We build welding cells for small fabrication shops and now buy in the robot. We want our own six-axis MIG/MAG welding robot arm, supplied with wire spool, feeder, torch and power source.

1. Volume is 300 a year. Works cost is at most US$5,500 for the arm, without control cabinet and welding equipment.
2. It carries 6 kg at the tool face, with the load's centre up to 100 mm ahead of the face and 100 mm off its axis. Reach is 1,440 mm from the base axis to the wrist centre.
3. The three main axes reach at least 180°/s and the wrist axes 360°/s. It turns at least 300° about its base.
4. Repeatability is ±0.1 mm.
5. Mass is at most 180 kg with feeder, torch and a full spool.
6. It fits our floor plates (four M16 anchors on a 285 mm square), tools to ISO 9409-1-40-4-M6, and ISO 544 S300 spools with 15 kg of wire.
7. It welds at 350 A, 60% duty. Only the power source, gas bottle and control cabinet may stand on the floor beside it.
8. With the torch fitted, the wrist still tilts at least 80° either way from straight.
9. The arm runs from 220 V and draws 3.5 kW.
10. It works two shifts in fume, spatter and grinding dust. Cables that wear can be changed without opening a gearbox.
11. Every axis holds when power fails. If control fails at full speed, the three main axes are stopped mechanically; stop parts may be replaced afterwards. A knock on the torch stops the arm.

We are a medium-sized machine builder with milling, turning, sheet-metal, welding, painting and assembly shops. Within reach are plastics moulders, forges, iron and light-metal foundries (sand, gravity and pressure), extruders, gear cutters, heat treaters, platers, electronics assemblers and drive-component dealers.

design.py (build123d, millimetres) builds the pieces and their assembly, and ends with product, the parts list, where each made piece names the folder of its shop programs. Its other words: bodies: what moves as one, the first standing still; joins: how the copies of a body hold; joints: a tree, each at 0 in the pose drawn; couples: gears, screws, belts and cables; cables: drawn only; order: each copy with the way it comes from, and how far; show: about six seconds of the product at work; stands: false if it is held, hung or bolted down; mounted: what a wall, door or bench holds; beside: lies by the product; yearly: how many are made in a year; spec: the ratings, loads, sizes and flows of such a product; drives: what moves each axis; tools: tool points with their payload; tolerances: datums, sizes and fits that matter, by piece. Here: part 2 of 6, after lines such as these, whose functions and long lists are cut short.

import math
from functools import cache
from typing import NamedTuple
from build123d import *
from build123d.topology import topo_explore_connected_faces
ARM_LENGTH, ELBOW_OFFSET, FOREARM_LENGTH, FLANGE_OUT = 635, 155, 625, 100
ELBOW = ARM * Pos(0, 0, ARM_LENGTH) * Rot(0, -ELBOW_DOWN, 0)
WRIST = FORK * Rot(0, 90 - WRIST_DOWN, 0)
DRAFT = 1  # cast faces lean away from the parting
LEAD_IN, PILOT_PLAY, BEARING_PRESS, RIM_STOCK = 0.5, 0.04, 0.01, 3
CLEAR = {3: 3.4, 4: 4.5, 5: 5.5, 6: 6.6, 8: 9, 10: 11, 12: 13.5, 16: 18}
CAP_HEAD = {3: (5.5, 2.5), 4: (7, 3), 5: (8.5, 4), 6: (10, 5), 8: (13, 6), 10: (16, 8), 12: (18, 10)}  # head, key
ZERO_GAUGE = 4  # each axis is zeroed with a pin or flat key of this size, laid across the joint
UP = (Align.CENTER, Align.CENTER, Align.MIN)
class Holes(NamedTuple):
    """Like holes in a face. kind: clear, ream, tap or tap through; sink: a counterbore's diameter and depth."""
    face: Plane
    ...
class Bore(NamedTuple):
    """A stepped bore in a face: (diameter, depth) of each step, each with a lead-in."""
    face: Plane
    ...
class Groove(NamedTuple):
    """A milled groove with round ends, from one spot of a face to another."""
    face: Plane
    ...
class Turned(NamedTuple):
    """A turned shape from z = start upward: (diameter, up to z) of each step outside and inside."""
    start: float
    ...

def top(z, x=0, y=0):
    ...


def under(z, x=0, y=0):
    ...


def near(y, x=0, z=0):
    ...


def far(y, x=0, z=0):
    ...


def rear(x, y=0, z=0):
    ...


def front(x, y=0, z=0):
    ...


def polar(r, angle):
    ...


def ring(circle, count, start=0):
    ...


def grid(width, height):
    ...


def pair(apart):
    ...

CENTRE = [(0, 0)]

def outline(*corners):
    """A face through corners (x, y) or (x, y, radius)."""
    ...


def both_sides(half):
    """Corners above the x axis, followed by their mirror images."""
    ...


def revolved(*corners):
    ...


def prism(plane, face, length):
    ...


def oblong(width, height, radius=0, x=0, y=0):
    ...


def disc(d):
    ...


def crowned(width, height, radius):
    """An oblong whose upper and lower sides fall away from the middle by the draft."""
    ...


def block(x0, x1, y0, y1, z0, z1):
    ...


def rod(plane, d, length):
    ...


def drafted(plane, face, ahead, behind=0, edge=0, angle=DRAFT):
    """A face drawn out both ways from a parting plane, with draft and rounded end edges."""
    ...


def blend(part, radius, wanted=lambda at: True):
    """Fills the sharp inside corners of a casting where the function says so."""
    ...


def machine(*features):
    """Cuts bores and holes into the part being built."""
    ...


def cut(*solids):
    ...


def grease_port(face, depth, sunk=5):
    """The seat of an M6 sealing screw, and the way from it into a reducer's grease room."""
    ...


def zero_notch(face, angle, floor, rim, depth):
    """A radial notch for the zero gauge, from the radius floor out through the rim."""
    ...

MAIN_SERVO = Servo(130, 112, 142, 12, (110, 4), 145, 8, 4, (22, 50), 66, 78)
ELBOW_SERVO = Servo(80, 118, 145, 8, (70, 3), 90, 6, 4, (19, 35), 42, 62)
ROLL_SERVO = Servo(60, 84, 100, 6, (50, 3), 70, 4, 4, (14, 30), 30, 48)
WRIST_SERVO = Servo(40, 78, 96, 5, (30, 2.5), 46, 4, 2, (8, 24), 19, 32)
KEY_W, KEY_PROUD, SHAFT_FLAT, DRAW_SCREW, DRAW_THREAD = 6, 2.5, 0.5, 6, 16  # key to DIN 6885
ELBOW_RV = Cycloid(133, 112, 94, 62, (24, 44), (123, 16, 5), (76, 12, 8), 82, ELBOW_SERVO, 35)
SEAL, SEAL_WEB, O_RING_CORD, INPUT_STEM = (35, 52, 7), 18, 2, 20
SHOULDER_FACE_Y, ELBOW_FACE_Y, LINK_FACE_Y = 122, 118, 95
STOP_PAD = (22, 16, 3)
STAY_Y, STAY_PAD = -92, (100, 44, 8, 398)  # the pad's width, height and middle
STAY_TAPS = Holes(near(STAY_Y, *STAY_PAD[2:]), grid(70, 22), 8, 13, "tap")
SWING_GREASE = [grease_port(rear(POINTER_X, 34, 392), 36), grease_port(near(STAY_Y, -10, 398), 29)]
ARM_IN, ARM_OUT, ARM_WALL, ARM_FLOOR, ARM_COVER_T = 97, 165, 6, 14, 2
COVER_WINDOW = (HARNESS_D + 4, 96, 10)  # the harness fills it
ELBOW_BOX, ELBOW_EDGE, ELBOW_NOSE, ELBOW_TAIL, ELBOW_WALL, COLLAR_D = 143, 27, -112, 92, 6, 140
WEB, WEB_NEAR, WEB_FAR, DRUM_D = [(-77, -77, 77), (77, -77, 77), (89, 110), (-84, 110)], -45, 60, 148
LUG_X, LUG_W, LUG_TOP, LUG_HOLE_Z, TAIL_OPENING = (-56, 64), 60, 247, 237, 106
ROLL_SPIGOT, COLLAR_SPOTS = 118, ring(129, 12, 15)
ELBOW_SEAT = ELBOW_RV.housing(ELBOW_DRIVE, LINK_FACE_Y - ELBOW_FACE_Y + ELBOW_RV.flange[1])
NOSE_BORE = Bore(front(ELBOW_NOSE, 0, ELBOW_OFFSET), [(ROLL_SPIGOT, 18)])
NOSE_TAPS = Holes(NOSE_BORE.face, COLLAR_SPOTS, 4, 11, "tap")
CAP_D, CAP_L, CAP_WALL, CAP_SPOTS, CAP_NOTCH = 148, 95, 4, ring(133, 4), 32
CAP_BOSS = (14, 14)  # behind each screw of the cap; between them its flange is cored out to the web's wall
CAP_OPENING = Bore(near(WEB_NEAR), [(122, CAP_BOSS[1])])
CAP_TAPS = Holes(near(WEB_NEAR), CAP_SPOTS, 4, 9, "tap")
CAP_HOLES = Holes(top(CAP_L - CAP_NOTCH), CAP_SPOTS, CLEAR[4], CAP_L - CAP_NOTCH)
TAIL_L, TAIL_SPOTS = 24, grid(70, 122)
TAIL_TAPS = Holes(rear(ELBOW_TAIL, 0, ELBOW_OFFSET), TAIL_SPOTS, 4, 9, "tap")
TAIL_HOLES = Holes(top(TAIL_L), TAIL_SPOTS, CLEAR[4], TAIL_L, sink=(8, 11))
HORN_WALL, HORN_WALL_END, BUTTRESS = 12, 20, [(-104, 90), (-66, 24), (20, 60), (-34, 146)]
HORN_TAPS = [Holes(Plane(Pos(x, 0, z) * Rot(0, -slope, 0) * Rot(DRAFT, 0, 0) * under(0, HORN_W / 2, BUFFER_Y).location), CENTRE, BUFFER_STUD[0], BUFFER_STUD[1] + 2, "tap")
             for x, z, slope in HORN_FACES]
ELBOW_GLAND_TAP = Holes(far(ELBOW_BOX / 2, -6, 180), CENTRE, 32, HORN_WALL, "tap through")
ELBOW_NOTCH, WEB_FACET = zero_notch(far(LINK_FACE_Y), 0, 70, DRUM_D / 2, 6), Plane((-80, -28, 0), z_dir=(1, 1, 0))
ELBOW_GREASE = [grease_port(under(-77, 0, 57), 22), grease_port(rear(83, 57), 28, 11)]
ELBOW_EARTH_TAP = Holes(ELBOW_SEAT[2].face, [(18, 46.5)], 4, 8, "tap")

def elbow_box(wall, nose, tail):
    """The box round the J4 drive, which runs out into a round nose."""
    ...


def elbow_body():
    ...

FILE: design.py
def elbow_room():
    motor_y = ELBOW_FACE_Y - ELBOW_RV.motor_face
    with BuildPart() as room:
        with BuildSketch(near(WEB_FAR - ELBOW_WALL)):
            add(outline(*WEB))
            offset(amount=-ELBOW_WALL - 1)
            Rectangle(140, 300, mode=Mode.INTERSECT)
        extrude(amount=WEB_FAR - WEB_NEAR - 2 * ELBOW_WALL - 2)
        split(bisect_by=WEB_FACET.offset(ELBOW_WALL))
        cut(rod(far(motor_y + 3), DRUM_D, 30), rod(far(motor_y - 2), 108, 7), *[rod(far(WEB_NEAR, x, z), *CAP_BOSS) for x, z in CAP_SPOTS])
        add(elbow_box(ELBOW_WALL, ELBOW_NOSE + NOSE_BORE.steps[0][1], ELBOW_TAIL - 13))
        add(prism(rear(ELBOW_TAIL - 20, 0, ELBOW_OFFSET), oblong(TAIL_OPENING + 12, TAIL_OPENING, 20), 40))
        cut(block(ELBOW_NOSE, HORN_WALL_END, ELBOW_BOX / 2 - HORN_WALL, ELBOW_BOX / 2, 0, LUG_TOP))
    return room.part


def make_elbow_housing():
    with BuildPart() as elbow:
        add(elbow_body())
        cut(elbow_room(), rod(CAP_OPENING.face, CAP_D + 2, 3), rod(ELBOW_SEAT[2].face, 110, 3))
        cut(*[prism(taps.face, oblong(SADDLE_L, 20), 3) for taps in LUG_TAPS])
        split(bisect_by=rear(ELBOW_NOSE))
        split(bisect_by=front(ELBOW_TAIL))
        machine(*ELBOW_SEAT, NOSE_BORE, NOSE_TAPS, CAP_OPENING, CAP_TAPS, TAIL_TAPS, ELBOW_GLAND_TAP, *HORN_TAPS, ELBOW_EARTH_TAP, ELBOW_NOTCH, *LUG_TAPS)
        for port in ELBOW_GREASE:
            machine(*port)
    return elbow.part


def elbow_cap_body():
    with BuildPart() as cap:
        add(drafted(top(-RIM_STOCK), disc(CAP_D), CAP_L + RIM_STOCK, edge=9))
        with PolarLocations(0, len(CAP_SPOTS)):
            cut(drafted(under(CAP_L, CAP_SPOTS[0][0] + 8), oblong(27, 11, 5.4), CAP_NOTCH, angle=1.5))
    return cap.part


def elbow_cap_room():
    with BuildPart() as room:
        add(drafted(top(-4), disc(CAP_D - 2 * CAP_WALL), CAP_L - CAP_WALL + 4, edge=5))
        with Locations(*[(x, y, -5) for x, y in CAP_SPOTS]):  # bosses round the long screws
            Cone(7, 10, CAP_L + 5, align=UP, mode=Mode.SUBTRACT)
    return room.part


def make_elbow_cap():
    with BuildPart() as cap:
        add(elbow_cap_body())
        cut(elbow_cap_room())
        split(bisect_by=top(0))
        machine(CAP_HOLES)
    return cap.part


def elbow_cover_body():
    return drafted(top(-RIM_STOCK), oblong(ELBOW_BOX, ELBOW_BOX - 2, ELBOW_EDGE), TAIL_L + RIM_STOCK, edge=15, angle=2)


def elbow_cover_room():
    with BuildPart() as room:
        add(drafted(top(-4), oblong(ELBOW_BOX - 10, ELBOW_BOX - 12, ELBOW_EDGE - 5), TAIL_L - CAP_WALL + 4, edge=11, angle=2))
        with Locations(*[(x, y, -5) for x, y in TAIL_SPOTS]):
            Cone(7, 8, TAIL_L + 5, align=UP, mode=Mode.SUBTRACT)
    return room.part


def make_elbow_cover():
    with BuildPart() as cover:
        add(elbow_cover_body())
        cut(elbow_cover_room())
        split(bisect_by=top(0))
        machine(TAIL_HOLES)
    return cover.part


# ---------------------------------------------------------------- J4 cartridge and forearm tube: z = 0 on the reducer's seat, z toward the wrist
COLLAR_BACK, COLLAR_FACE = -5, 15
ROLL = ELBOW * front(ELBOW_NOSE + COLLAR_BACK, 0, ELBOW_OFFSET).location
HOLLOW_FLANGE, HOLLOW_BODY, HOLLOW_OUT, HOLLOW_IN, HOLLOW_SHAFT, HOLLOW_BORE = (115, 9), (90, -27.5, 17), (76, 21), (42, -33.5), 35, 29
HOLLOW_HOLES = Holes(top(HOLLOW_FLANGE[1]), ring(102, 12), CLEAR[4], HOLLOW_FLANGE[1])
HOLLOW_OUT_TAPS = Holes(top(HOLLOW_OUT[1]), ring(57, 12), 4, 6, "tap")
HOLLOW_IN_TAPS = Holes(under(HOLLOW_IN[1]), ring(35.5, 6), 3, 4.5, "tap")
MODULE, WHEEL_TEETH, PINION_TEETH, BACKLASH = 1, 47, 27, 0.08
ROLL_CENTRES = MODULE * (WHEEL_TEETH + PINION_TEETH) / 2
# The housing is a pot round the spur gears' grease room. Sleeve and motor plate each close their hole in its floor with an O-ring, the plate also with a lip seal
ROLL_BACK, ROLL_FLOOR, SLEEVE_D, SLEEVE_BORE, SLEEVE_SEAL = -60, -51, 25, 22, (25, 35, 7)
ROLL_PLATE_T, PINION_POCKET, MOTOR_SEAL = 7, (32, 30), (14, 24, 7)
O_RING_SEAT = (5, 0.75 * O_RING_CORD)  # a counterbore: how much wider than its hole, and how deep
ROLL_HOUSING = Turned(ROLL_BACK, [(ROLL_SPIGOT - 1, COLLAR_BACK - 12), (ROLL_SPIGOT - 2 * PILOT_PLAY, COLLAR_BACK), (COLLAR_D, COLLAR_FACE)],
                      [(SLEEVE_D, ROLL_FLOOR - O_RING_SEAT[1]), (SLEEVE_D + O_RING_SEAT[0], ROLL_FLOOR), (HOLLOW_BODY[0], 0), (HOLLOW_FLANGE[0] + 1, COLLAR_FACE)])
COLLAR_HOLES = Holes(top(COLLAR_FACE), COLLAR_SPOTS, CLEAR[4], COLLAR_FACE - COLLAR_BACK, sink=(7.5, 9))
HOLLOW_TAPS = Holes(top(0), HOLLOW_HOLES.spots, 4, 12, "tap")
PINION_BORE = Bore(under(ROLL_BACK, 0, -ROLL_CENTRES), [(PINION_POCKET[0] + O_RING_SEAT[0], O_RING_SEAT[1]), PINION_POCKET], 0.3)
ROLL_PLATE_TAPS = Holes(PINION_BORE.face, pair(72), 5, 11, "tap")
ROLL_GREASE = Holes(under(ROLL_BACK, 0, 26), pair(52), 6, ROLL_FLOOR - ROLL_BACK, "tap through")  # inlet and outlet
# The four leads of J5 and J6 are tied to a bracket on each side of J4, on its axis, and twist between the two
LEAD_BUNDLE, LEAD_BRACKET, LEAD_BRACKET_T, LEAD_BRACKET_OUT = 10.4, (10, 17), 2, 48  # the bundle's side; the bracket's width and height, and its screw from the axis
TIE, TIE_AT, TIE_WAIST = (4.8, 1.2), 9, (7, 5)  # the strap's section; where it lies on the tongue, and the tongue's width and length there
LEAD_BRACKET_HOLE = Holes(top(LEAD_BRACKET_T), [(0, -LEAD_BRACKET_OUT)], CLEAR[4], LEAD_BRACKET_T)
ROLL_BRACKET_TAP = Holes(under(ROLL_BACK), LEAD_BRACKET_HOLE.spots, 4, 7, "tap")
ROLL_MOTOR = top(ROLL_BACK - ROLL_PLATE_T, 0, -ROLL_CENTRES)  # plate, seal, key and pinion are built from the servo's flange
MOTOR_SEAL_AT, ROLL_PLATE_END = ROLL_SERVO.pilot[1] + 0.5, ROLL_PLATE_T + 6
ROLL_PLATE = Turned(0, [(88, ROLL_PLATE_T), (PINION_POCKET[0] - PILOT_PLAY / 2, ROLL_PLATE_END)],
                    [(ROLL_SERVO.pilot[0], MOTOR_SEAL_AT), (MOTOR_SEAL[1], MOTOR_SEAL_AT + MOTOR_SEAL[2]), (MOTOR_SEAL[0] + 6, ROLL_PLATE_END)])
ROLL_PLATE_SIDE = [(43, 6, 4), (ROLL_SERVO.frame / 2, ROLL_SERVO.frame / 2, 4), (-ROLL_SERVO.frame / 2, ROLL_SERVO.frame / 2, 4), (-43, 6, 4)]
ROLL_PLATE_HOLES = Holes(under(0), ROLL_PLATE_TAPS.spots, CLEAR[5], ROLL_PLATE_T)
ROLL_MOTOR_TAPS = Holes(under(0), ROLL_SERVO.spots(), ROLL_SERVO.screw, ROLL_PLATE_T, "tap through")
SLEEVE_COLLAR = 3.5
SLEEVE_TRACK = (20, 34)  # hardened to 55 HRC and plunge-ground for the seal's lip
SLEEVE = Turned(ROLL_BACK, [(SLEEVE_D - PILOT_PLAY, ROLL_FLOOR), (43, ROLL_FLOOR + SLEEVE_COLLAR), (SLEEVE_D + 2.5, SLEEVE_TRACK[0]), (SLEEVE_D, SLEEVE_TRACK[1])],
                [(SLEEVE_BORE, SLEEVE_TRACK[1])])  # each lead's plug passes beside the other leads
SLEEVE_HOLES = Holes(top(ROLL_FLOOR + SLEEVE_COLLAR), ring(37, 3, 90), CLEAR[3], SLEEVE_COLLAR)
SLEEVE_TAPS = Holes(top(ROLL_FLOOR), SLEEVE_HOLES.spots, 3, 5.5, "tap")
WHEEL = Turned(HOLLOW_IN[1] - 8, [(MODULE * (WHEEL_TEETH + 2), HOLLOW_IN[1] + 2)], [(HOLLOW_BORE, HOLLOW_IN[1]), (HOLLOW_IN[0], HOLLOW_IN[1] + 2)])
WHEEL_HOLES = Holes(under(WHEEL.start), HOLLOW_IN_TAPS.spots, CLEAR[3], 8)
PINION = Turned(ROLL_PLATE_END + 1, [(24, 25), (MODULE * (PINION_TEETH + 2), 35)], [(ROLL_SERVO.shaft[0], 35)])
PINION_TAP = Holes(far(PINION.outside[0][0] / 2, 0, 19.5), CENTRE, 3, 5, "tap through")
PINION_KEY, PINION_KEYWAY = (5, 14), ROLL_SERVO.shaft[0] / 2 + 2.3  # DIN 6885: the key's width and length, and the hub's groove from the axis
SHAFT_KEYWAY = Groove(rear(ROLL_SERVO.shaft[0] / 2, 0, 22), [(0, end) for end, _ in pair(PINION_KEY[1] - PINION_KEY[0])], PINION_KEY[0], 3)
TUBE_D, TUBE_BORE, TUBE_START, TUBE_END, TUBE_FLANGE, DISC_D, FORK_RING_D, FORK_PILOT, ROOT_PILOT = 94, 82, 28, 290, 8, 128, 115, 92, 86
ROOT_SPOTS, FORK_SPOTS = ring(112, 12, 15), ring(104, 12, 15)
DISC_END = TUBE_START + 4
ROLL_DISC = Turned(COLLAR_FACE + 1, [(DISC_D, TUBE_START), (ROOT_PILOT - 2 * PILOT_PLAY, DISC_END)],
                   [(HOLLOW_BODY[0] + 2, HOLLOW_BODY[2] + 0.5), HOLLOW_OUT, (HOLLOW_BORE, DISC_END - SLEEVE_SEAL[2]), (SLEEVE_SEAL[1], DISC_END)])
DISC_HOLES = Holes(top(DISC_END), HOLLOW_OUT_TAPS.spots, CLEAR[4], DISC_END - HOLLOW_OUT[1])
DISC_TAPS = Holes(top(TUBE_START), ROOT_SPOTS, 5, TUBE_START - ROLL_DISC.start, "tap through")
ROLL_ZERO, MARKER_W, MARKER_T = -60, 40, 2  # the zero marker lies under two screws of the tube's root, in line with both notches
COLLAR_NOTCH, DISC_NOTCH = zero_notch(COLLAR_HOLES.face, ROLL_ZERO, 61, COLLAR_D / 2, 6), zero_notch(under(ROLL_DISC.start), -ROLL_ZERO, 61, DISC_D / 2, 5)
MARKER_HOLES = Holes(top(MARKER_T), [ROOT_SPOTS[-1], ROOT_SPOTS[0]], CLEAR[5], MARKER_T)
TUBE = Turned(TUBE_START, [(DISC_D - 2, TUBE_START + TUBE_FLANGE), (TUBE_D, TUBE_END - TUBE_FLANGE), (FORK_RING_D, TUBE_END), (FORK_PILOT - 2 * PILOT_PLAY, TUBE_END + 3)],
              [(ROOT_PILOT, DISC_END + 0.5), (TUBE_BORE, TUBE_END + 3)])
SMALL_DOWEL = (4, 12)  # they clock disc, tube and fork, and the collision sensor
DISC_DOWEL = Holes(top(TUBE_START), [(56, 0)], SMALL_DOWEL[0], SMALL_DOWEL[1] / 2, "ream")
TUBE_DOWELS = [Holes(face, [(r, 0)], SMALL_DOWEL[0], TUBE_FLANGE, "ream") for face, r in ((under(TUBE_START), DISC_DOWEL.spots[0][0]), (top(TUBE_END), 52))]
TUBE_ROOT_HOLES = Holes(top(TUBE_START + TUBE_FLANGE), ROOT_SPOTS, CLEAR[5], TUBE_FLANGE)
TUBE_FORK_HOLES = Holes(under(TUBE_END - TUBE_FLANGE), FORK_SPOTS, CLEAR[4], TUBE_FLANGE)


def flank(teeth, module, steps):
    """(radius, half the tooth's angle in degrees) from root to tip of a 20 degree involute."""
    pitch = module * teeth / 2
    base, root = pitch * math.cos(math.radians(20)), pitch - 1.25 * module
    unrolled = lambda r: math.tan(a := math.acos(min(base / r, 1))) - a
    radii = [root + 2.25 * module * k / steps for k in range(steps + 1)]
    return [(r, math.degrees((math.pi * module / 2 - BACKLASH) / (2 * pitch) + unrolled(pitch) - unrolled(r))) for r in radii]


def tooth_gaps(teeth, start, end):
    side = [polar(r, 180 / teeth - a) for r, a in flank(teeth, MODULE, 4)]
    with BuildSketch() as gap:
        with BuildLine():
            Spline(*side)
            Polyline(side[-1], (side[-1][0] + 1, side[-1][1]), (side[-1][0] + 1, 0))
            Line(side[0], (side[0][0], 0))
            mirror(about=Plane.XZ)
        make_face()
    return [prism(top(start).rotated((0, 0, 360 * (k + 0.5) / teeth)), gap.face(), end - start) for k in range(teeth)]


def make_roll_housing():
    with BuildPart() as housing:
        add(ROLL_HOUSING.solid())
        machine(COLLAR_HOLES, HOLLOW_TAPS, SLEEVE_TAPS, PINION_BORE, ROLL_PLATE_TAPS, ROLL_GREASE, ROLL_BRACKET_TAP, COLLAR_NOTCH)
    return housing.part


def tie_notches(start):
    """The notches in both edges of a lead bracket's tongue, which keep the tie on."""
    width, (waist, length) = LEAD_BRACKET[0], TIE_WAIST
    return [oblong(width - waist, length, 0, x, start + length / 2) for x, _ in pair(width)]


def make_lead_bracket():
    (width, height), t, y = LEAD_BRACKET, LEAD_BRACKET_T, -LEAD_BUNDLE / 2
    with BuildPart() as bracket:
        extrude(rear(0) * outline((-LEAD_BRACKET_OUT, 0), (y, 0, 2 * t), (y, height), (y - t, height), (y - t, t, t), (-LEAD_BRACKET_OUT, t)), width / 2, both=True)
        with Locations(*LEAD_BRACKET_HOLE.spots):
            Cylinder(width / 2, t, align=UP)
        cut(*[prism(near(y), notch, t) for notch in tie_notches(TIE_AT)])
        machine(LEAD_BRACKET_HOLE)
    return bracket.part


def make_roll_motor_plate():
    with BuildPart() as plate:
        add(ROLL_PLATE.solid())
        extrude(outline(*both_sides(ROLL_PLATE_SIDE)), ROLL_PLATE_END, mode=Mode.INTERSECT)
        machine(ROLL_PLATE_HOLES, ROLL_MOTOR_TAPS)
    return plate.part


def make_cable_sleeve():
    with BuildPart() as sleeve:
        add(SLEEVE.solid())
        machine(SLEEVE_HOLES)
    return sleeve.part


def make_roll_wheel():
    with BuildPart() as wheel:
        add(WHEEL.solid())
        cut(*tooth_gaps(WHEEL_TEETH, WHEEL.start, WHEEL.outside[0][1]))
        machine(WHEEL_HOLES)
    return wheel.part


def make_roll_pinion():
    with BuildPart() as pinion:
        add(PINION.solid())
        cut(*tooth_gaps(PINION_TEETH, PINION.outside[0][1], PINION.outside[1][1]))
        cut(block(0, PINION_KEYWAY, -PINION_KEY[0] / 2, PINION_KEY[0] / 2, PINION.start, PINION.inside[0][1]))
        machine(PINION_TAP)
    return pinion.part


def make_roll_disc():
    with BuildPart() as disc:
        add(ROLL_DISC.solid())
        machine(DISC_HOLES, DISC_TAPS, DISC_DOWEL, DISC_NOTCH)
    return disc.part


def make_forearm_tube():
    with BuildPart() as tube:
        add(TUBE.solid())
        machine(TUBE_ROOT_HOLES, TUBE_FORK_HOLES, *TUBE_DOWELS)
    return tube.part


def make_zero_marker():
    rim = TUBE.outside[0][0] / 2
    with BuildPart() as marker:
        with BuildSketch():
            Circle(rim)
            Circle(TUBE_D / 2 + 1, mode=Mode.SUBTRACT)
            with Locations((rim, 0)):
                Rectangle(rim, MARKER_W, mode=Mode.INTERSECT)
                Rectangle(3 * ZERO_GAUGE, ZERO_GAUGE, mode=Mode.SUBTRACT)
        extrude(amount=MARKER_T)
        machine(MARKER_HOLES)
    return marker.part


# ---------------------------------------------------------------- fork: origin on J5, the tube toward +x, parted at z = 0
FLAT_FLANGE, FLAT_BODY, FLAT_OUT = (74, 6), (58, -12, 14), (52, 19)  # size 17 flat strain wave unit
FLAT_HOLES = Holes(under(0), ring(66, 12, 15), CLEAR[3], FLAT_FLANGE[1])
FLAT_OUT_TAPS = Holes(top(FLAT_OUT[1]), ring(44, 8, 22.5), 4, 9, "tap")
FORK_IN, FORK_OUT, FORK_NOSE, FORK_END, FORK_WALL, POCKET_Y = 41, 66, 78, 218, 6, 54
FORK_SIDE = [(197, 0), (196, 39, 10), (150, 46, 100), (34, 46, 40), (6, 51, 51), (-51, 51, 51)]
BELT_PITCH, BELT_W, PULLEY_TEETH, TWIST_BELT, BEND_BELT = 3, 6, 24, 288, 384  # HTD 3M
TWIST_MOTOR_X, BEND_MOTOR_X = [(length - PULLEY_TEETH * BELT_PITCH) / 2 for length in (TWIST_BELT, BEND_BELT)]
PULLEY_Y, PULLEY_W, MOTOR_PULLEY_Y = 67, 9, 66.5  # the flanges are on the driven pulleys, as the cover slopes down over the motor's
FORK_POCKET, FORK_WINDOW = (126, 71, 9, 120), (96, 47, 5, 133)  # length, height, corner, middle
MOTOR_PLATE, MOTOR_PLATE_T, MOTOR_PLATE_SPOTS, BELT_TAKE_UP = (42, 69), 4, grid(24, 59), 3
MOTOR_PLATE_TAPS = Holes(top(MOTOR_PLATE_T), WRIST_SERVO.spots(), 4, MOTOR_PLATE_T, "tap through")
BEND_MOTOR, TWIST_MOTOR = far(POCKET_Y, BEND_MOTOR_X), near(-POCKET_Y, TWIST_MOTOR_X)
FORK_PLATE_TAPS = [Holes(face, MOTOR_PLATE_SPOTS, 4, 8, "tap") for face in (BEND_MOTOR, TWIST_MOTOR)]
BEND_DRIVE = near(POCKET_Y)
BEND_BORE = Bore(far(FORK_OUT), [(FLAT_FLANGE[0] + 1, FORK_OUT - POCKET_Y + FLAT_FLANGE[1]), (FLAT_BODY[0], FORK_OUT - FORK_IN + 1)])
BEND_TAPS = Holes(far(POCKET_Y - FLAT_FLANGE[1]), FLAT_HOLES.spots, 3, 7.5, "tap through")
CHEEK_BEARING, CHEEK_BALL, CROSS_BEARING = (55, 72, 9), 4.8, (8, 16, 5)  # 6811 and 688
CHEEK_BORE = Bore(near(-FORK_OUT), [(CHEEK_BEARING[1], FORK_OUT - FORK_IN + 1)])  # the outer ring floats: the J5 unit alone locates the wrist
FORK_BORE = Bore(rear(FORK_END), [(FORK_PILOT, 4)])
FORK_TAPS = Holes(rear(FORK_END), FORK_SPOTS, 4, 10, "tap")
FORK_DOWEL = DISC_DOWEL._replace(face=rear(FORK_END), spots=[(-x, y) for x, y in TUBE_DOWELS[1].spots])
FORK_BRACKET_SEAT = Groove(rear(FORK_END), [(0, 8 - TUBE_BORE / 2), *LEAD_BRACKET_HOLE.spots], 12, 8)  # the lead bracket and its screw lie under the tube's pilot
FORK_BRACKET_TAP = Holes(rear(FORK_END - FORK_BRACKET_SEAT.depth), LEAD_BRACKET_HOLE.spots, 4, 9, "tap through")
FORK_ZERO_HOLE = Holes(near(-FORK_OUT), [(16, -41.5)], ZERO_GAUGE, FORK_OUT - FORK_IN + 1, "ream")  # under the cover; the pin goes in with the tool square to the forearm
COVER_RIM, COVER_H, COVER_WALL = 7, 19, 3.5
COVER_SLOPE = top(COVER_H, BEND_MOTOR_X).rotated((0, 18, 0))
COVER_DOME = [(190, 29, 12), (36, 31, 40), (5, 37, 37), (-37, 37, 37)]
COVER_SPOTS = [(-44.5, 0), (92, 40.5), (92, -40.5), (187, 34), (187, -34)]
COVER_TAPS = [Holes(face, COVER_SPOTS, 3, 8, "tap") for face in (far(FORK_OUT), near(-FORK_OUT))]
COVER_HOLES = Holes(top(COVER_RIM), COVER_SPOTS, CLEAR[3], COVER_RIM, sink=(6, 3))


def fork_body():
    r, lean = FORK_RING_D / 2, 60 * math.tan(math.radians(DRAFT))
    with BuildPart() as fork:
        add(rod(rear(FORK_NOSE - 2), 2 * r, FORK_END))
        extrude(near(0) * outline(*both_sides([(FORK_END + 3.5, 0), (FORK_END + 2, 70), (FORK_NOSE + 44, 70), (FORK_NOSE + 1, 27, 20), (FORK_NOSE, 0)])), 70, both=True, mode=Mode.INTERSECT)
        across = outline(*both_sides([(FORK_OUT + 3, 0), (FORK_OUT + 3 - lean, 60), (FORK_IN - 0.5 + lean, 60), (FORK_IN - 0.5, 0)]))
        cheek = prism(far(FORK_IN - 5), outline(*both_sides(FORK_SIDE)), 40) & prism(rear(-60), across, 280)
        add([cheek, cheek.mirror(Plane.XZ)])
    return fork.part


def fork_room():
    r = FORK_RING_D / 2 - FORK_WALL
    with BuildPart() as room:
        add(rear(0).location * revolved((0, FORK_NOSE + 9), (26, FORK_NOSE + 9), (r, FORK_NOSE + 36, 10), (r, FORK_END - 16, 4), (TUBE_BORE / 2, FORK_END - 16), (TUBE_BORE / 2, FORK_END + 10), (0, FORK_END + 10)))
        add(block(0, 300, 8 - POCKET_Y, POCKET_Y - 8, -r - 1, r + 1), mode=Mode.INTERSECT)
        extrude(near(0) * oblong(*FORK_WINDOW), FORK_OUT + 10, both=True)
    return room.part


def make_fork():
    with BuildPart() as fork:
        add(fork_body())
        add(block(-60, FORK_END, -FORK_OUT, FORK_OUT, -70, 70), mode=Mode.INTERSECT)
        cut(fork_room())
        cut(*[prism(face, oblong(*FORK_POCKET), 20) for face in (far(POCKET_Y), near(-POCKET_Y))])
        machine(BEND_BORE, BEND_TAPS, CHEEK_BORE, FORK_BORE, FORK_TAPS, FORK_DOWEL, FORK_BRACKET_SEAT, FORK_BRACKET_TAP, FORK_ZERO_HOLE, *FORK_PLATE_TAPS, *COVER_TAPS)
    return fork.part


def fork_cover_body():
    with BuildPart() as cover:
        add(drafted(top(-RIM_STOCK), outline(*both_sides(FORK_SIDE)), COVER_RIM + RIM_STOCK, edge=1.5, angle=2))
        add(drafted(top(COVER_RIM), outline(*both_sides(COVER_DOME)), COVER_H - COVER_RIM, edge=5, angle=20))
        split(bisect_by=COVER_SLOPE, keep=Keep.BOTTOM)
        blend(cover.part, 2)
    return cover.part


def fork_cover_room():
    return drafted(top(-3), oblong(218, 62, 30, 76), COVER_H - COVER_WALL + 3, edge=3, angle=24).split(COVER_SLOPE.offset(-COVER_WALL), Keep.BOTTOM)


def make_fork_cover():
    with BuildPart() as cover:
        add(fork_cover_body())
        cut(fork_cover_room())
        split(bisect_by=top(0))
        machine(COVER_HOLES)
    return cover.part


def make_wrist_motor_plate():
    with BuildPart() as plate:
        with BuildSketch():
            RectangleRounded(*MOTOR_PLATE, 5)
            Circle(WRIST_SERVO.pilot[0] / 2 + 0.15, mode=Mode.SUBTRACT)
            with Locations(*MOTOR_PLATE_SPOTS):
                SlotCenterToCenter(BELT_TAKE_UP, CLEAR[4], mode=Mode.SUBTRACT)
        extrude(amount=MOTOR_PLATE_T)
        machine(MOTOR_PLATE_TAPS)
    return plate.part


# ---------------------------------------------------------------- wrist: origin on J5, the tool toward -z, parted at x = 0
WRIST_R, WRIST_HALF, WRIST_END, TAIL_HALF, WRIST_TAIL, END_PLATE_T = 41, 39, -51, 26, 67, 11
TWIST_DRIVE = under(WRIST_END)
SEAT_FLANGE, SEAT_SPOTS, WRIST_FLOOR = (71, 3.5), ring(64.5, 6), 27
WRIST_CROSS_BORE = Bore(near(-WRIST_HALF), [SEAT_FLANGE, (53, WRIST_HALF + WRIST_FLOOR)])
WRIST_PILOT = Bore(far(WRIST_HALF), [(FLAT_OUT[0], WRIST_HALF - POCKET_Y + FLAT_OUT[1])], 0.3)
WRIST_HOLES = Holes(near(WRIST_FLOOR), FLAT_OUT_TAPS.spots, CLEAR[4], POCKET_Y - FLAT_OUT[1] - WRIST_FLOOR)
WRIST_ZERO_HOLE = FORK_ZERO_HOLE._replace(face=near(-WRIST_HALF), depth=6)
WRIST_GREASE = [grease_port(rear(WRIST_R, 0, -27), 23), grease_port(rear(TAIL_HALF, 0, 50), 8, 0.5)]  # inlet and outlet of the mitre gears' room
SEAT_TAPS = Holes(near(SEAT_FLANGE[1] - WRIST_HALF), SEAT_SPOTS, 3, 8, "tap")
TWIST_BORE = Bore(TWIST_DRIVE, [(FLAT_BODY[0], 1 - FLAT_BODY[1])])
TWIST_TAPS = Holes(TWIST_DRIVE, FLAT_HOLES.spots, 3, 10, "tap")
CROSS_BEARINGS_AT, CHEEK_BEARING_AT = (25, 59), 44  # along the J5 axis, toward the near cheek
BEARING_SEAT = Turned(25, [(30, WRIST_HALF - SEAT_FLANGE[1]), (SEAT_FLANGE[0] - PILOT_PLAY, WRIST_HALF), (58, CHEEK_BEARING_AT), (CHEEK_BEARING[0] + BEARING_PRESS, 58), (30, 64)],
                      [(CROSS_BEARING[1] - BEARING_PRESS, 30), (13.5, 59), (CROSS_BEARING[1] - BEARING_PRESS, 64)])
SNAP_RING, SNAP_RING_AT = (53.8, 58.4, 1.5), CHEEK_BEARING_AT + CHEEK_BEARING[2]
SEAT_HOLES = Holes(top(WRIST_HALF), SEAT_SPOTS, CLEAR[3], SEAT_FLANGE[1])
PULLER_SLOTS = [Groove(top(58), [(0, side * 34), (0, side * 24)], 8, 58 - WRIST_HALF - 1) for side in (-1, 1)]  # a puller's claws reach behind the inner ring
MITRE_MODULE, MITRE_TEETH, MITRE_BACK, MITRE_HUB, MITRE_SCREW_AT = 1.25, 20, 25, 18, 19.5
INPUT_SHOULDER, MITRE_SHIM = 12, (8, 14, 0.5)  # the second mitre gear sits on a shoulder, and the shim is picked for its backlash
CROSS_SHAFT = Turned(9, [(CROSS_BEARING[0] + BEARING_PRESS / 2, 64), (10.5, PULLEY_Y), (CROSS_BEARING[0], PULLEY_Y + PULLEY_W + 1)], [(0, PULLEY_Y + PULLEY_W + 1)])  # seat ground to k5
CROSS_FLATS, FLAT_LENGTH = (MITRE_SCREW_AT, PULLEY_Y + PULLEY_W / 2), 6
END_PLATE, END_PLATE_GAP = (82, 2 * WRIST_HALF + 1, 4), 0.3
END_PLATE_BORE = Bore(under(END_PLATE_GAP), [(FLAT_FLANGE[0] + 0.4, FLAT_FLANGE[1] - END_PLATE_GAP), (FLAT_BODY[0] + 0.2, END_PLATE_T - END_PLATE_GAP)])
END_PLATE_HOLES = Holes(top(END_PLATE_T), FLAT_HOLES.spots, CLEAR[3], END_PLATE_T - FLAT_FLANGE[1])

FLANGE_L = FLANGE_OUT + WRIST_END - FLAT_OUT[1]
# ISO 9409-1-40-4-M6: rim 50 h8, recess 25 H7, pin hole 6 H7
TOOL_FLANGE = Turned(-4, [(62, 5), (50, FLANGE_L)], [(FLAT_OUT[0], 0), (22, FLANGE_L - 6), (25, FLANGE_L)])
FLANGE_HOLES = Holes(top(FLANGE_L), FLAT_OUT_TAPS.spots, CLEAR[4], FLANGE_L, sink=(7.5, FLANGE_L - 8))
FLANGE_TAPS = Holes(top(FLANGE_L), ring(40, 4, 45), 6, 10, "tap")
FLANGE_PIN = Holes(top(FLANGE_L), [(20, 0)], 6, 8, "ream")
END_PLATE_NOTCH, FLANGE_NOTCH = zero_notch(END_PLATE_HOLES.face, 180, 31, END_PLATE[0] / 2, 2), zero_notch(under(TOOL_FLANGE.start), 180, 28.5, 31, 9.5)


def wrist_body_body():
    lean = 50 * math.tan(math.radians(DRAFT))
    with BuildPart() as wrist:
        with BuildSketch(near(0)):
            Circle(WRIST_R)
            Polygon((-WRIST_R, 0), (1 - WRIST_R, WRIST_END - 2), (0, WRIST_END - 3), (WRIST_R - 1, WRIST_END - 2), (WRIST_R, 0), align=None)
        extrude(amount=50, both=True)
        extrude(crowned(100, 2 * (WRIST_HALF + 2 + lean), 0), 60, both=True, mode=Mode.INTERSECT)
        add(drafted(rear(0, 0, WRIST_TAIL / 2), oblong(2 * TAIL_HALF, WRIST_TAIL, 6), TAIL_HALF, TAIL_HALF, edge=4))
        blend(wrist.part, 3)
    return wrist.part


def wrist_body_room():
    """The grease room round the mitre gears, which runs on into the tail."""
    return prism(top(WRIST_END - 10), oblong(2 * TAIL_HALF - 12, 2 * TAIL_HALF - 12, 8), WRIST_TAIL - WRIST_END + 4)


def make_wrist_body():
    with BuildPart() as wrist:
        add(wrist_body_body())
        add(block(-50, 50, -WRIST_HALF, WRIST_HALF, WRIST_END, 80), mode=Mode.INTERSECT)
        cut(wrist_body_room())
        machine(WRIST_CROSS_BORE, WRIST_PILOT, WRIST_HOLES, SEAT_TAPS, TWIST_BORE, TWIST_TAPS, WRIST_ZERO_HOLE)
        for port in WRIST_GREASE:
            machine(*port)
    return wrist.part


def make_bearing_seat():
    with BuildPart() as seat:
        add(BEARING_SEAT.solid())
        cut(Pos(0, 0, SNAP_RING_AT) * make_ring(*SNAP_RING[:2], SNAP_RING[2] + 0.1))
        machine(SEAT_HOLES, *PULLER_SLOTS)
    return seat.part


def shaft_flat(middle, length=FLAT_LENGTH):
    """The flat for a set screw on an 8 mm shaft."""
    return block(4 - SHAFT_FLAT, 5, -4, 4, middle - length / 2, middle + length / 2)


def make_cross_shaft():
    with BuildPart() as shaft:
        add(CROSS_SHAFT.solid())
        cut(*[shaft_flat(z) for z in CROSS_FLATS])
    return shaft.part


def make_wrist_end_plate():
    with BuildPart() as plate:
        extrude(top(END_PLATE_GAP) * oblong(*END_PLATE), END_PLATE_T - END_PLATE_GAP)
        machine(END_PLATE_BORE, END_PLATE_HOLES, END_PLATE_NOTCH)
    return plate.part


def make_tool_flange():
    with BuildPart() as flange:
        add(TOOL_FLANGE.solid())
        machine(FLANGE_HOLES, FLANGE_TAPS, FLANGE_PIN, FLANGE_NOTCH)
    return flange.part


# ---------------------------------------------------------------- torch mount: z = 0 on the tool flange, z toward the work
TOOL = WRIST * under(-FLANGE_OUT).location
ADAPTER_L, SENSOR_END, STEM_D, CLAMP_AT, TORCH_OUT, TORCH_D = 20, 88, 12, 116, 108, 16
TORCH_TOP, NECK_TOP, TORCH_KNEE, TORCH_BEND, TORCH_TIP, NOZZLE_L = 82, 98, 242, 27, 136, 52
ADAPTER = Turned(-4, [(25 - PILOT_PLAY, 0), (52, 5), (64, ADAPTER_L)], [(16, ADAPTER_L)])
ADAPTER_HOLES = Holes(top(ADAPTER_L), FLANGE_TAPS.spots, CLEAR[6], ADAPTER_L, sink=(11, 8))
ADAPTER_PIN = Holes(under(0), FLANGE_PIN.spots, 6.1, 10, "ream")
SENSOR_HOLES = Holes(top(ADAPTER_L + 6), ring(54, 4, -25), CLEAR[4], 6)
ADAPTER_TAPS = Holes(top(ADAPTER_L), SENSOR_HOLES.spots, 4, 8, "tap")
SENSOR_PIN_OUT, SENSOR_PIN_TURN = 27, 22.5  # the sensor's pilot centres it, and this pin clocks it in a radial slot
ADAPTER_DOWEL = DISC_DOWEL._replace(face=top(ADAPTER_L), spots=[polar(SENSOR_PIN_OUT, SENSOR_PIN_TURN)])
SENSOR_SLOT = Groove(SENSOR_HOLES.face, [polar(SENSOR_PIN_OUT + end, SENSOR_PIN_TURN) for end, _ in pair(1)], SMALL_DOWEL[0], SENSOR_HOLES.depth)
CLAMP_T, CLAMP_SLIT = 20, 1.5
CLAMP_KEY = (4, 1.8)  # keys to DIN 6885 clock stem and neck: their width, and depth in the clamp
JACKET_TOP, JACKET_BORE, CONDUCTOR, NOZZLE_COLLAR = 104, 13.5, (11, 6), 4
CLAMP_SIDE = [(19, 11, 3), (18 - TORCH_OUT, 11, 8), (10 - TORCH_OUT, 15, 8), (-TORCH_OUT - 21, 15, 4)]
CLAMP_BORES = [Holes(top(CLAMP_T, x), CENTRE, d, CLAMP_T, "ream") for x, d in ((0, STEM_D), (-TORCH_OUT, TORCH_D))]
CLAMP_SCREWS = ((12, 11), (-TORCH_OUT - 14, 15))  # x, half the width there
CLAMP_HOLES = [Holes(near(-w, x, CLAMP_T / 2), CENTRE, CLEAR[5], w, sink=(9, w - 6)) for x, w in CLAMP_SCREWS]
CLAMP_TAPS = [Holes(near(0, x, CLAMP_T / 2), CENTRE, 5, w, "tap through") for x, w in CLAMP_SCREWS]
TORCH_END = Pos(-TORCH_OUT, 0, TORCH_KNEE) * Rot(0, TORCH_BEND, 0) * Pos(0, 0, TORCH_TIP - NOZZLE_L)


def make_torch_adapter():
    with BuildPart() as adapter:
        add(ADAPTER.solid())
        machine(ADAPTER_HOLES, ADAPTER_PIN, ADAPTER_TAPS, ADAPTER_DOWEL)
    return adapter.part


def clamp_key(x, d, z0, z1, play=0):
    """The key of the round at x, on the side toward the clamp's middle."""
    width, reach = CLAMP_KEY[0] - play, d / 2 + CLAMP_KEY[1] - 10 * play
    return prism(top(z0, x), oblong(reach, width, 0, reach / 2 if x else -reach / 2), z1 - z0)


def make_torch_clamp():
    with BuildPart() as clamp:
        extrude(outline(*both_sides(CLAMP_SIDE)), CLAMP_T)
        with Locations((15, 0), (-TORCH_OUT - 15, 0)):
            Box(30, CLAMP_SLIT, CLAMP_T, align=UP, mode=Mode.SUBTRACT)
        cut(clamp_key(0, STEM_D, 0, CLAMP_T), clamp_key(-TORCH_OUT, TORCH_D, 0, CLAMP_T))
        machine(*CLAMP_BORES, *CLAMP_HOLES, *CLAMP_TAPS)
    return clamp.part


# ---------------------------------------------------------------- feeder tray: z = 0 on its top
TRAY_X, TRAY_Z, TRAY, TRAY_LIP, TRAY_T, SADDLE_L = 14, 281, (262, 164), 15, 3, 160
TRAY_AT = ELBOW * Pos(TRAY_X, 0, TRAY_Z)
SADDLE_X, SADDLE_W, SADDLE_H = sum(LUG_X) / 2, LUG_W + 2 * TRAY_T + 0.4, TRAY_Z - TRAY_T - LUG_HOLE_Z + 8
SADDLE_AT = ELBOW * Pos(SADDLE_X, 0, TRAY_Z - TRAY_T)
FEEDER_FEET = grid(222, 126)
TRAY_HOLES = Holes(under(-TRAY_T), FEEDER_FEET, CLEAR[6], TRAY_T)
SADDLE_HOLES = [Holes(face(side * SADDLE_W / 2, 0, 8 - SADDLE_H), pair(LUG_X[1] - LUG_X[0]), 7, TRAY_T) for face, side in ((near, -1), (far, 1))]
LUG_TAPS = [Holes(face(side * LUG_W / 2, SADDLE_X, LUG_HOLE_Z), SADDLE_HOLES[0].spots, 6, 12, "tap") for face, side in ((near, -1), (far, 1))]


def channel(width, depth):
    """The section of a sheet with both edges folded down."""
    w, t = width / 2, TRAY_T
    return outline((w, -depth), (w, 0, 2 * t), (-w, 0, 2 * t), (-w, -depth), (t - w, -depth), (t - w, -t, t), (w - t, -t, t), (w - t, -depth))


def make_feeder_tray():
    with BuildPart() as tray:
        extrude(rear(0) * channel(TRAY[1], TRAY_LIP), TRAY[0] / 2, both=True)
        machine(TRAY_HOLES)
    return tray.part


def make_tray_saddle():
    with BuildPart() as saddle:
        extrude(rear(0) * channel(SADDLE_W, SADDLE_H), SADDLE_L / 2, both=True)
        machine(*SADDLE_HOLES)
    return saddle.part


# ---------------------------------------------------------------- spool carrier: z along the spool's axis from the turret's pad, y up the stay
STAY_LEAN, STAY_T, STAY_W, STAY_TOP, STAY_ARM, CONDUIT_OUT, CONDUIT_D = 24, 6, 50, 228, 148, 123, 7
STAY_WAIST = 110  # below this the stay widens to its foot, behind the spool
SPOOL_AT = near(STAY_Y, 73, 535).location * Rot(0, 0, -STAY_LEAN)
STAY_FOOT = Plane(SPOOL_AT.inverse() * STAY_TAPS.face.location)
STAY_FOOT_HOLES = Holes(STAY_FOOT.offset(STAY_T), STAY_TAPS.spots, CLEAR[8], STAY_T)
STAY_GREASE_HOLE = Holes(Plane(SPOOL_AT.inverse() * SWING_GREASE[1][0].face.location).offset(STAY_T), CENTRE, 13, STAY_T)
STAY_AXLE_HOLES = Holes(under(0), ring(34, 4, 45), CLEAR[6], STAY_T)
STAY_CONDUIT_TAP = Holes(far(STAY_TOP, 0, CONDUIT_OUT), CENTRE, 16, STAY_T, "tap through")
# The carrier takes the D270 spool that is drawn, and an S300 of ISO 544: 305 across at most, 100 to 103 wide, bore 50.5, pin at 44.5
GUARD_AT, GUARD_R, GUARD_DEPTH, GUARD_T, GUARD_DRAFT = 17, 158, 62, 2, 5
SPOOL_FACE, SPOOL_D, SPOOL_W, SPOOL_BORE, SPOOL_DRUM, SPOOL_PIN, COIL_D = 31, 270, 100, 50.5, 144, 44.5, 200
# The lock nut sets the brake: the spring presses the hub between a tab washer and the friction washer
BRAKE_FACE, JOURNAL_END, SPRING_D, SPRING_WIRE, SPRING_L, SPRING_FREE = 23, 84, 28, 3, 24, 38
FRICTION_WASHER, TAB_WASHER, HUB_WASHER = (20.2, 50, 2), (20, 36, 1), (10.5, 30, 2.5)
SPRING_AT = JOURNAL_END + TAB_WASHER[2]
AXLE = Turned(STAY_T, [(68, GUARD_AT), (FRICTION_WASHER[1], BRAKE_FACE), (19.9, SPRING_AT + SPRING_L - 4), (10, 127)], [(0, 127)])
AXLE_KEYWAY = Groove(rear(10), [(0, AXLE.outside[2][1] + 4), (0, JOURNAL_END - 2)], 6, 2.6)
AXLE_TAPS = Holes(under(STAY_T), STAY_AXLE_HOLES.spots, 6, 7.5, "tap")
GUARD_TAPS = Holes(top(GUARD_AT), ring(60, 4), 4, 7, "tap")
GUARD_HOLES = Holes(top(GUARD_AT + GUARD_T), GUARD_TAPS.spots, 5, GUARD_T)
GUARD_EYE = Bore(GUARD_HOLES.face, [(FRICTION_WASHER[1] + 1, GUARD_T)], 0)
GUARD_PORT = Holes(Plane(Rot(0, 0, STAY_LEAN) * far(GUARD_R + 5, 0, 54).location), CENTRE, 32, 12)
HUB_END, HUB_THREAD, HUB_THREAD_L = SPOOL_FACE + SPOOL_W - 1, 40, 20
SPOOL_HUB = Turned(BRAKE_FACE + FRICTION_WASHER[2], [(104, SPOOL_FACE), (SPOOL_BORE - 0.5, HUB_END)], [(24, SPOOL_FACE + 9), (20.2, JOURNAL_END), (36.5, HUB_END - HUB_THREAD_L - 4), (HUB_THREAD, HUB_END)])
HUB_PIN = Holes(under(SPOOL_HUB.start), [(SPOOL_PIN, 0)], 6, 7, "ream")
HUB_CAP = Turned(HUB_END - 18, [(HUB_THREAD, HUB_END - 3), (HUB_THREAD - 3, HUB_END + 1), (66, HUB_END + 7)], [(0, HUB_END + 7)])  # ten turns hold on the widest spool too
HUB_CAP_ROOM = Holes(under(HUB_CAP.start), CENTRE, 32, 18)  # for the lock nut and its washer


def stay_face(top_end):
    """The stay's flat: a bar up to top_end, which widens to a foot that lies square to the turret."""
    foot = [(*tuple(STAY_FOOT.from_local_coords(corner))[:2], 5) for corner in grid(*STAY_PAD[:2])]
    w = STAY_W / 2
    return outline((w, STAY_WAIST, 50), (w, top_end), (-w, top_end), (-w, STAY_WAIST, 50), *foot[1:], foot[0])


def make_spool_stay():
    t = STAY_T
    with BuildPart() as stay:
        extrude(stay_face(STAY_TOP - 4 * t), t)
        bend = outline((STAY_TOP - 4 * t, 0), (STAY_TOP, 0, 2 * t), (STAY_TOP, STAY_ARM), (STAY_TOP - t, STAY_ARM), (STAY_TOP - t, t, t), (STAY_TOP - 4 * t, t))
        extrude(rear(0) * bend, STAY_W / 2, both=True)
        machine(STAY_FOOT_HOLES, STAY_GREASE_HOLE, STAY_AXLE_HOLES, STAY_CONDUIT_TAP)
    return stay.part


def make_spool_axle():
    with BuildPart() as axle:
        add(AXLE.solid())
        machine(AXLE_TAPS, GUARD_TAPS, AXLE_KEYWAY)
    return axle.part


def make_spool_hub():
    with BuildPart() as hub:
        add(SPOOL_HUB.solid())
        machine(HUB_PIN)
    return hub.part


def make_hub_cap():
    with BuildPart() as cap:
        add(HUB_CAP.solid())
        machine(HUB_CAP_ROOM)
    return cap.part


def make_brake_spring():  # it presses with 250 N; drawn as the coil's envelope
    with BuildPart() as spring:
        Cylinder(SPRING_D / 2, SPRING_L, align=UP)
        Hole(SPRING_D / 2 - SPRING_WIRE)
    return spring.part


def guard_form(inset, depth):
    flare = math.tan(math.radians(GUARD_DRAFT))
    return revolved((0, GUARD_AT + inset), (GUARD_R - inset + inset * flare, GUARD_AT + inset, 14 - inset), (GUARD_R - inset + depth * flare, GUARD_AT + depth), (0, GUARD_AT + depth))


def make_spool_guard():
    with BuildPart() as guard:
        add(guard_form(0, GUARD_DEPTH))
        cut(guard_form(GUARD_T, GUARD_DEPTH + 1))
        machine(GUARD_EYE, GUARD_HOLES, GUARD_PORT)
    return guard.part


# ================================================================ bought parts
@cache
def make_screw(standard, d, length):
    head, key = CAP_HEAD[d]
    tip = [(0, -length), (0.38 * d, -length), (d / 2, 0.12 * d - length), (d / 2, 0)]
    crown, high = {"ISO4762": ([(head / 2, 0), (head / 2, 0.9 * d), (0.45 * head, d)], d),
                   "ISO7380": ([(0.95 * d, 0), (0.95 * d, 0.1 * d), (0.75 * d, 0.38 * d), (0.42 * d, 0.55 * d)], 0.55 * d), "ISO4026": ([], 0)}[standard]
    with BuildPart() as screw:
        add(revolved(*tip, *crown, (0, high)))
        with BuildSketch(top(high)):
            RegularPolygon(key / 2 if standard == "ISO4762" else 0.28 * d, 6, major_radius=False)
        extrude(amount=-0.45 * d, mode=Mode.SUBTRACT)
    return screw.part


@cache
def make_ring(bore, outside, width):
    """A washer, spacer, bearing ring, dowel or spring."""
    with BuildPart() as part:
        Cylinder(outside / 2, width, align=UP)
        if bore:
            Hole(bore / 2)
    return part.part


def make_bearing_ring(size, outer):
    bore, outside, width = size
    wall = 0.325 * (outside - bore)
    return make_ring(bore + wall + 0.3, outside, width) if outer else make_ring(bore, bore + wall, width)


def make_cheek_bearing_ring(outer):  # the balls are drawn as one hoop on the inner ring, which runs in the outer ring's groove
    bore, outside, width = CHEEK_BEARING
    with BuildPart() as race:
        add(make_bearing_ring(CHEEK_BEARING, outer))
        with Locations((0, 0, width / 2)):
            Torus((bore + outside) / 4, (CHEEK_BALL + 0.3 * outer) / 2, mode=Mode.SUBTRACT if outer else Mode.ADD)
    return race.part


def make_snap_ring():
    with BuildPart() as snap_ring:
        add(make_ring(*SNAP_RING))
        cut(block(0, SNAP_RING[1], -4, 4, 0, SNAP_RING[2]))
    return snap_ring.part


def make_lock_nut():
    with BuildPart() as nut:
        with BuildSketch():
            RegularPolygon(8, 6, major_radius=False)
        extrude(amount=8.4)
        Cylinder(7.5, 11.4, align=UP)
        Hole(5)
    return nut.part


@cache
def make_gland(thread, bore, reach=8):
    with BuildPart() as gland:
        add(revolved((bore / 2, -reach), (thread / 2, -reach), (thread / 2, 0), (thread / 2 + 1, 0), (thread / 2 + 1, 0.8 * thread, thread / 8), (bore / 2, 0.8 * thread)))
        with BuildSketch():
            RegularPolygon(thread / 2 + 2, 6, major_radius=False)
            Circle(bore / 2, mode=Mode.SUBTRACT)
        extrude(amount=5)
    return gland.part


def make_nut(thread, across, height):
    with BuildPart() as nut:
        with BuildSketch():
            RegularPolygon(across / 2, 6, major_radius=False)
        extrude(amount=height)
        Hole(thread / 2)
    return nut.part


def make_stop_buffer(size, thread):
    (d, high), (m, long) = size, thread
    with BuildPart() as buffer:
        add(revolved((0, -long), (m / 2, -long), (m / 2, 0), (d / 2, 0), (d / 2, high, 3), (0, high)))
    return buffer.part


def make_stop_pad():
    with BuildPart() as pad:
        Box(*STOP_PAD, align=UP)
    return pad.part


def make_tab_washer():
    with BuildPart() as washer:
        add(make_ring(*TAB_WASHER))
        add(block(7.5, 11, -2.95, 2.95, 0, TAB_WASHER[2]))
    return washer.part


def make_edge_trim():
    width, height, r = COVER_WINDOW
    with BuildPart() as trim:
        extrude(top(-1) * oblong(width + 4, height + 4, r + 2), ARM_COVER_T + 2)
        extrude(oblong(width + 6, height + 6), ARM_COVER_T, mode=Mode.SUBTRACT)
        extrude(oblong(*COVER_WINDOW), ARM_COVER_T)
        extrude(oblong(width - 2, height - 2, r - 1), 5, both=True, mode=Mode.SUBTRACT)
    return trim.part


@cache
def make_cable_plug(d, length):
    """A coupling or plug at a cable's end."""
    with BuildPart() as plug:
        add(revolved((0, 0), (0.3 * d, 0), (d / 2, 0.4 * length, 5), (d / 2, length), (0.36 * d, length), (0.36 * d, 0.8 * length), (0, 0.8 * length)))
    return plug.part


def make_shaft_seal(size):
    r, outside, w = size[0] / 2, size[1] / 2 + 0.12, size[2]  # with the press allowance of DIN 3760
    case = outside - 0.28 * (outside - r)
    with BuildPart() as seal:
        add(revolved((outside, 0), (outside, w), (r + 1.5, w), (r + 1.5, w - 2), (r, 2), (r + 1.6, 0.4), (r + 2.8, 0.8), (r + 2.8, w - 2), (case, w - 2), (case, 0)))
    return seal.part


def make_o_ring(bore):
    with BuildPart() as o_ring:
        Torus((bore + O_RING_CORD) / 2, O_RING_CORD / 2)
    return o_ring.part


def make_pinion_key():
    width, length = PINION_KEY
    with BuildPart() as key:
        extrude(oblong(width, length, width / 2), width)
    return key.part


def servo_socket(servo):
    """The mouth of the keyed socket for power, brake and encoder; on the small servos, the outlet of their two flying leads."""
    z = -(servo.body + servo.length) / 2 - 1
    return {MAIN_SERVO: far(servo.frame / 2 + 26, 0, -46), ELBOW_SERVO: far(servo.cap_d / 2 + 2, 0, z)}.get(servo, rear(7, servo.cap_d / 2 + 3, z))


@cache
def make_servo_stator(servo):
    half, notch = servo.frame / 2, servo.spots()[0][0] - CAP_HEAD[servo.screw][0] / 2 - servo.frame / 40 + 0.5
    room = servo.rotor_d * 0.66
    with BuildPart() as stator:
        with BuildSketch() as square:
            Rectangle(servo.frame, servo.frame)
            chamfer(square.vertices(), servo.frame / 16)
        extrude(amount=-servo.body)
        with BuildSketch(top(-servo.flange)):
            with Locations(*grid(2 * notch + servo.frame, 2 * notch + servo.frame)):
                RectangleRounded(servo.frame, servo.frame, servo.screw)
        extrude(amount=-servo.body, mode=Mode.SUBTRACT)
        if servo == MAIN_SERVO:
            with BuildSketch(top(-servo.flange - 4)):  # cooling grooves
                with PolarLocations(half, 4), Locations((0, -31), (0, -23), (0, 23), (0, 31)):
                    Rectangle(6, 4)
            extrude(amount=servo.flange + 10 - servo.body, mode=Mode.SUBTRACT)
            socket = servo_socket(servo)
            add([drafted(socket.offset(-29), oblong(44, 44, 5), 21, edge=3, angle=4), rod(socket.offset(-9), 34, 9)])
            add([socket.offset(-8).location * Pos(x, y) * make_dome(4) for x, y in grid(28, 28)])  # screws of the terminal box
        Cylinder(servo.pilot[0] / 2 - PILOT_PLAY / 2, servo.pilot[1], align=UP)
        cut(revolved((0, 9), (servo.shaft[0] / 2 + 0.05, 9), (servo.shaft[0] / 2 + 0.05, -servo.flange), (servo.rotor_d / 2 + 0.5, -servo.flange),
                     (servo.rotor_d / 2 + 0.5, -0.68 * servo.body), (room, -0.68 * servo.body), (room, -servo.body), (0, -servo.body)))
        machine(servo.holes())
    return stator.part


@cache
def make_servo_brake(servo):
    with BuildPart() as brake:
        add(rod(top(-servo.body), servo.rotor_d * 1.32, 0.32 * servo.body))
        Hole(servo.shaft[0] / 2 + 0.05, 2 * servo.length)
    return brake.part


@cache
def make_servo_encoder(servo):
    step, r = (servo.length - servo.body) / 4, servo.cap_d / 2
    with BuildPart() as encoder:
        add(revolved((0, -servo.body), (0.43 * servo.frame, -servo.body), (0.43 * servo.frame, -servo.body - step, servo.frame / 40), (r, -servo.body - step), (r, -servo.length, 2), (0, -servo.length)))
        if servo == MAIN_SERVO:
            with BuildSketch(top(-servo.length + 3)):  # fine ribs round the cap
                with PolarLocations(r, 26, 120, 312):
                    Rectangle(2.4, 3.5)
            extrude(amount=16, mode=Mode.SUBTRACT)
            extrude(far(r + 12, 0, 11 - servo.length) * oblong(26, 16, 1), -r)  # duct of the encoder's wires
            with Locations(under(2.5 - servo.body - step)), PolarLocations(r + 9, 4, 45):  # the end cover's sunk screws
                Cylinder(4.5, 3, align=UP, mode=Mode.SUBTRACT)
                add(make_dome(7))
            cut(rod(top(-servo.length), 7, 0.6))  # the plug over the shaft's end
        elif servo == ELBOW_SERVO:
            extrude(servo_socket(servo) * oblong(servo.frame / 3, 2.2 * step, 1), -r)
        else:
            extrude(servo_socket(servo) * oblong(10, 13, 1, -1.5), -14)
        cut(rod(under(-servo.body), servo.shaft[0] + 1, 2 * step))
    return encoder.part


def shaft_key(servo, play=0):
    d, length = servo.shaft
    return block(d / 2 - 2, d / 2 + KEY_PROUD + 2 * play, -KEY_W / 2 - play, KEY_W / 2 + play, 0 if play else 12, length - 2 + 10 * play)


@cache
def make_servo_rotor(servo):
    d, length = servo.shaft
    with BuildPart() as rotor:
        add([rod(under(length), d, length + servo.body + 5), rod(under(-servo.flange - 0.3), servo.rotor_d, 0.68 * servo.body - servo.flange - 0.6)])
        if servo == WRIST_SERVO:
            cut(shaft_flat(length - 8, 16))
        elif servo == ROLL_SERVO:
            machine(SHAFT_KEYWAY)
        else:
            add(shaft_key(servo))
            cut(rod(under(length), DRAW_SCREW, DRAW_THREAD))
    return rotor.part


def rv_waist(rv, play):
    """Where carrier and case meet: the two main bearings, with the pin ring between them."""
    r = rv.carrier_d / 2 + play
    return [(r, 16), (r - 6, 22), (r - 6, rv.flange[1]), (r, rv.flange[1] + 6)]
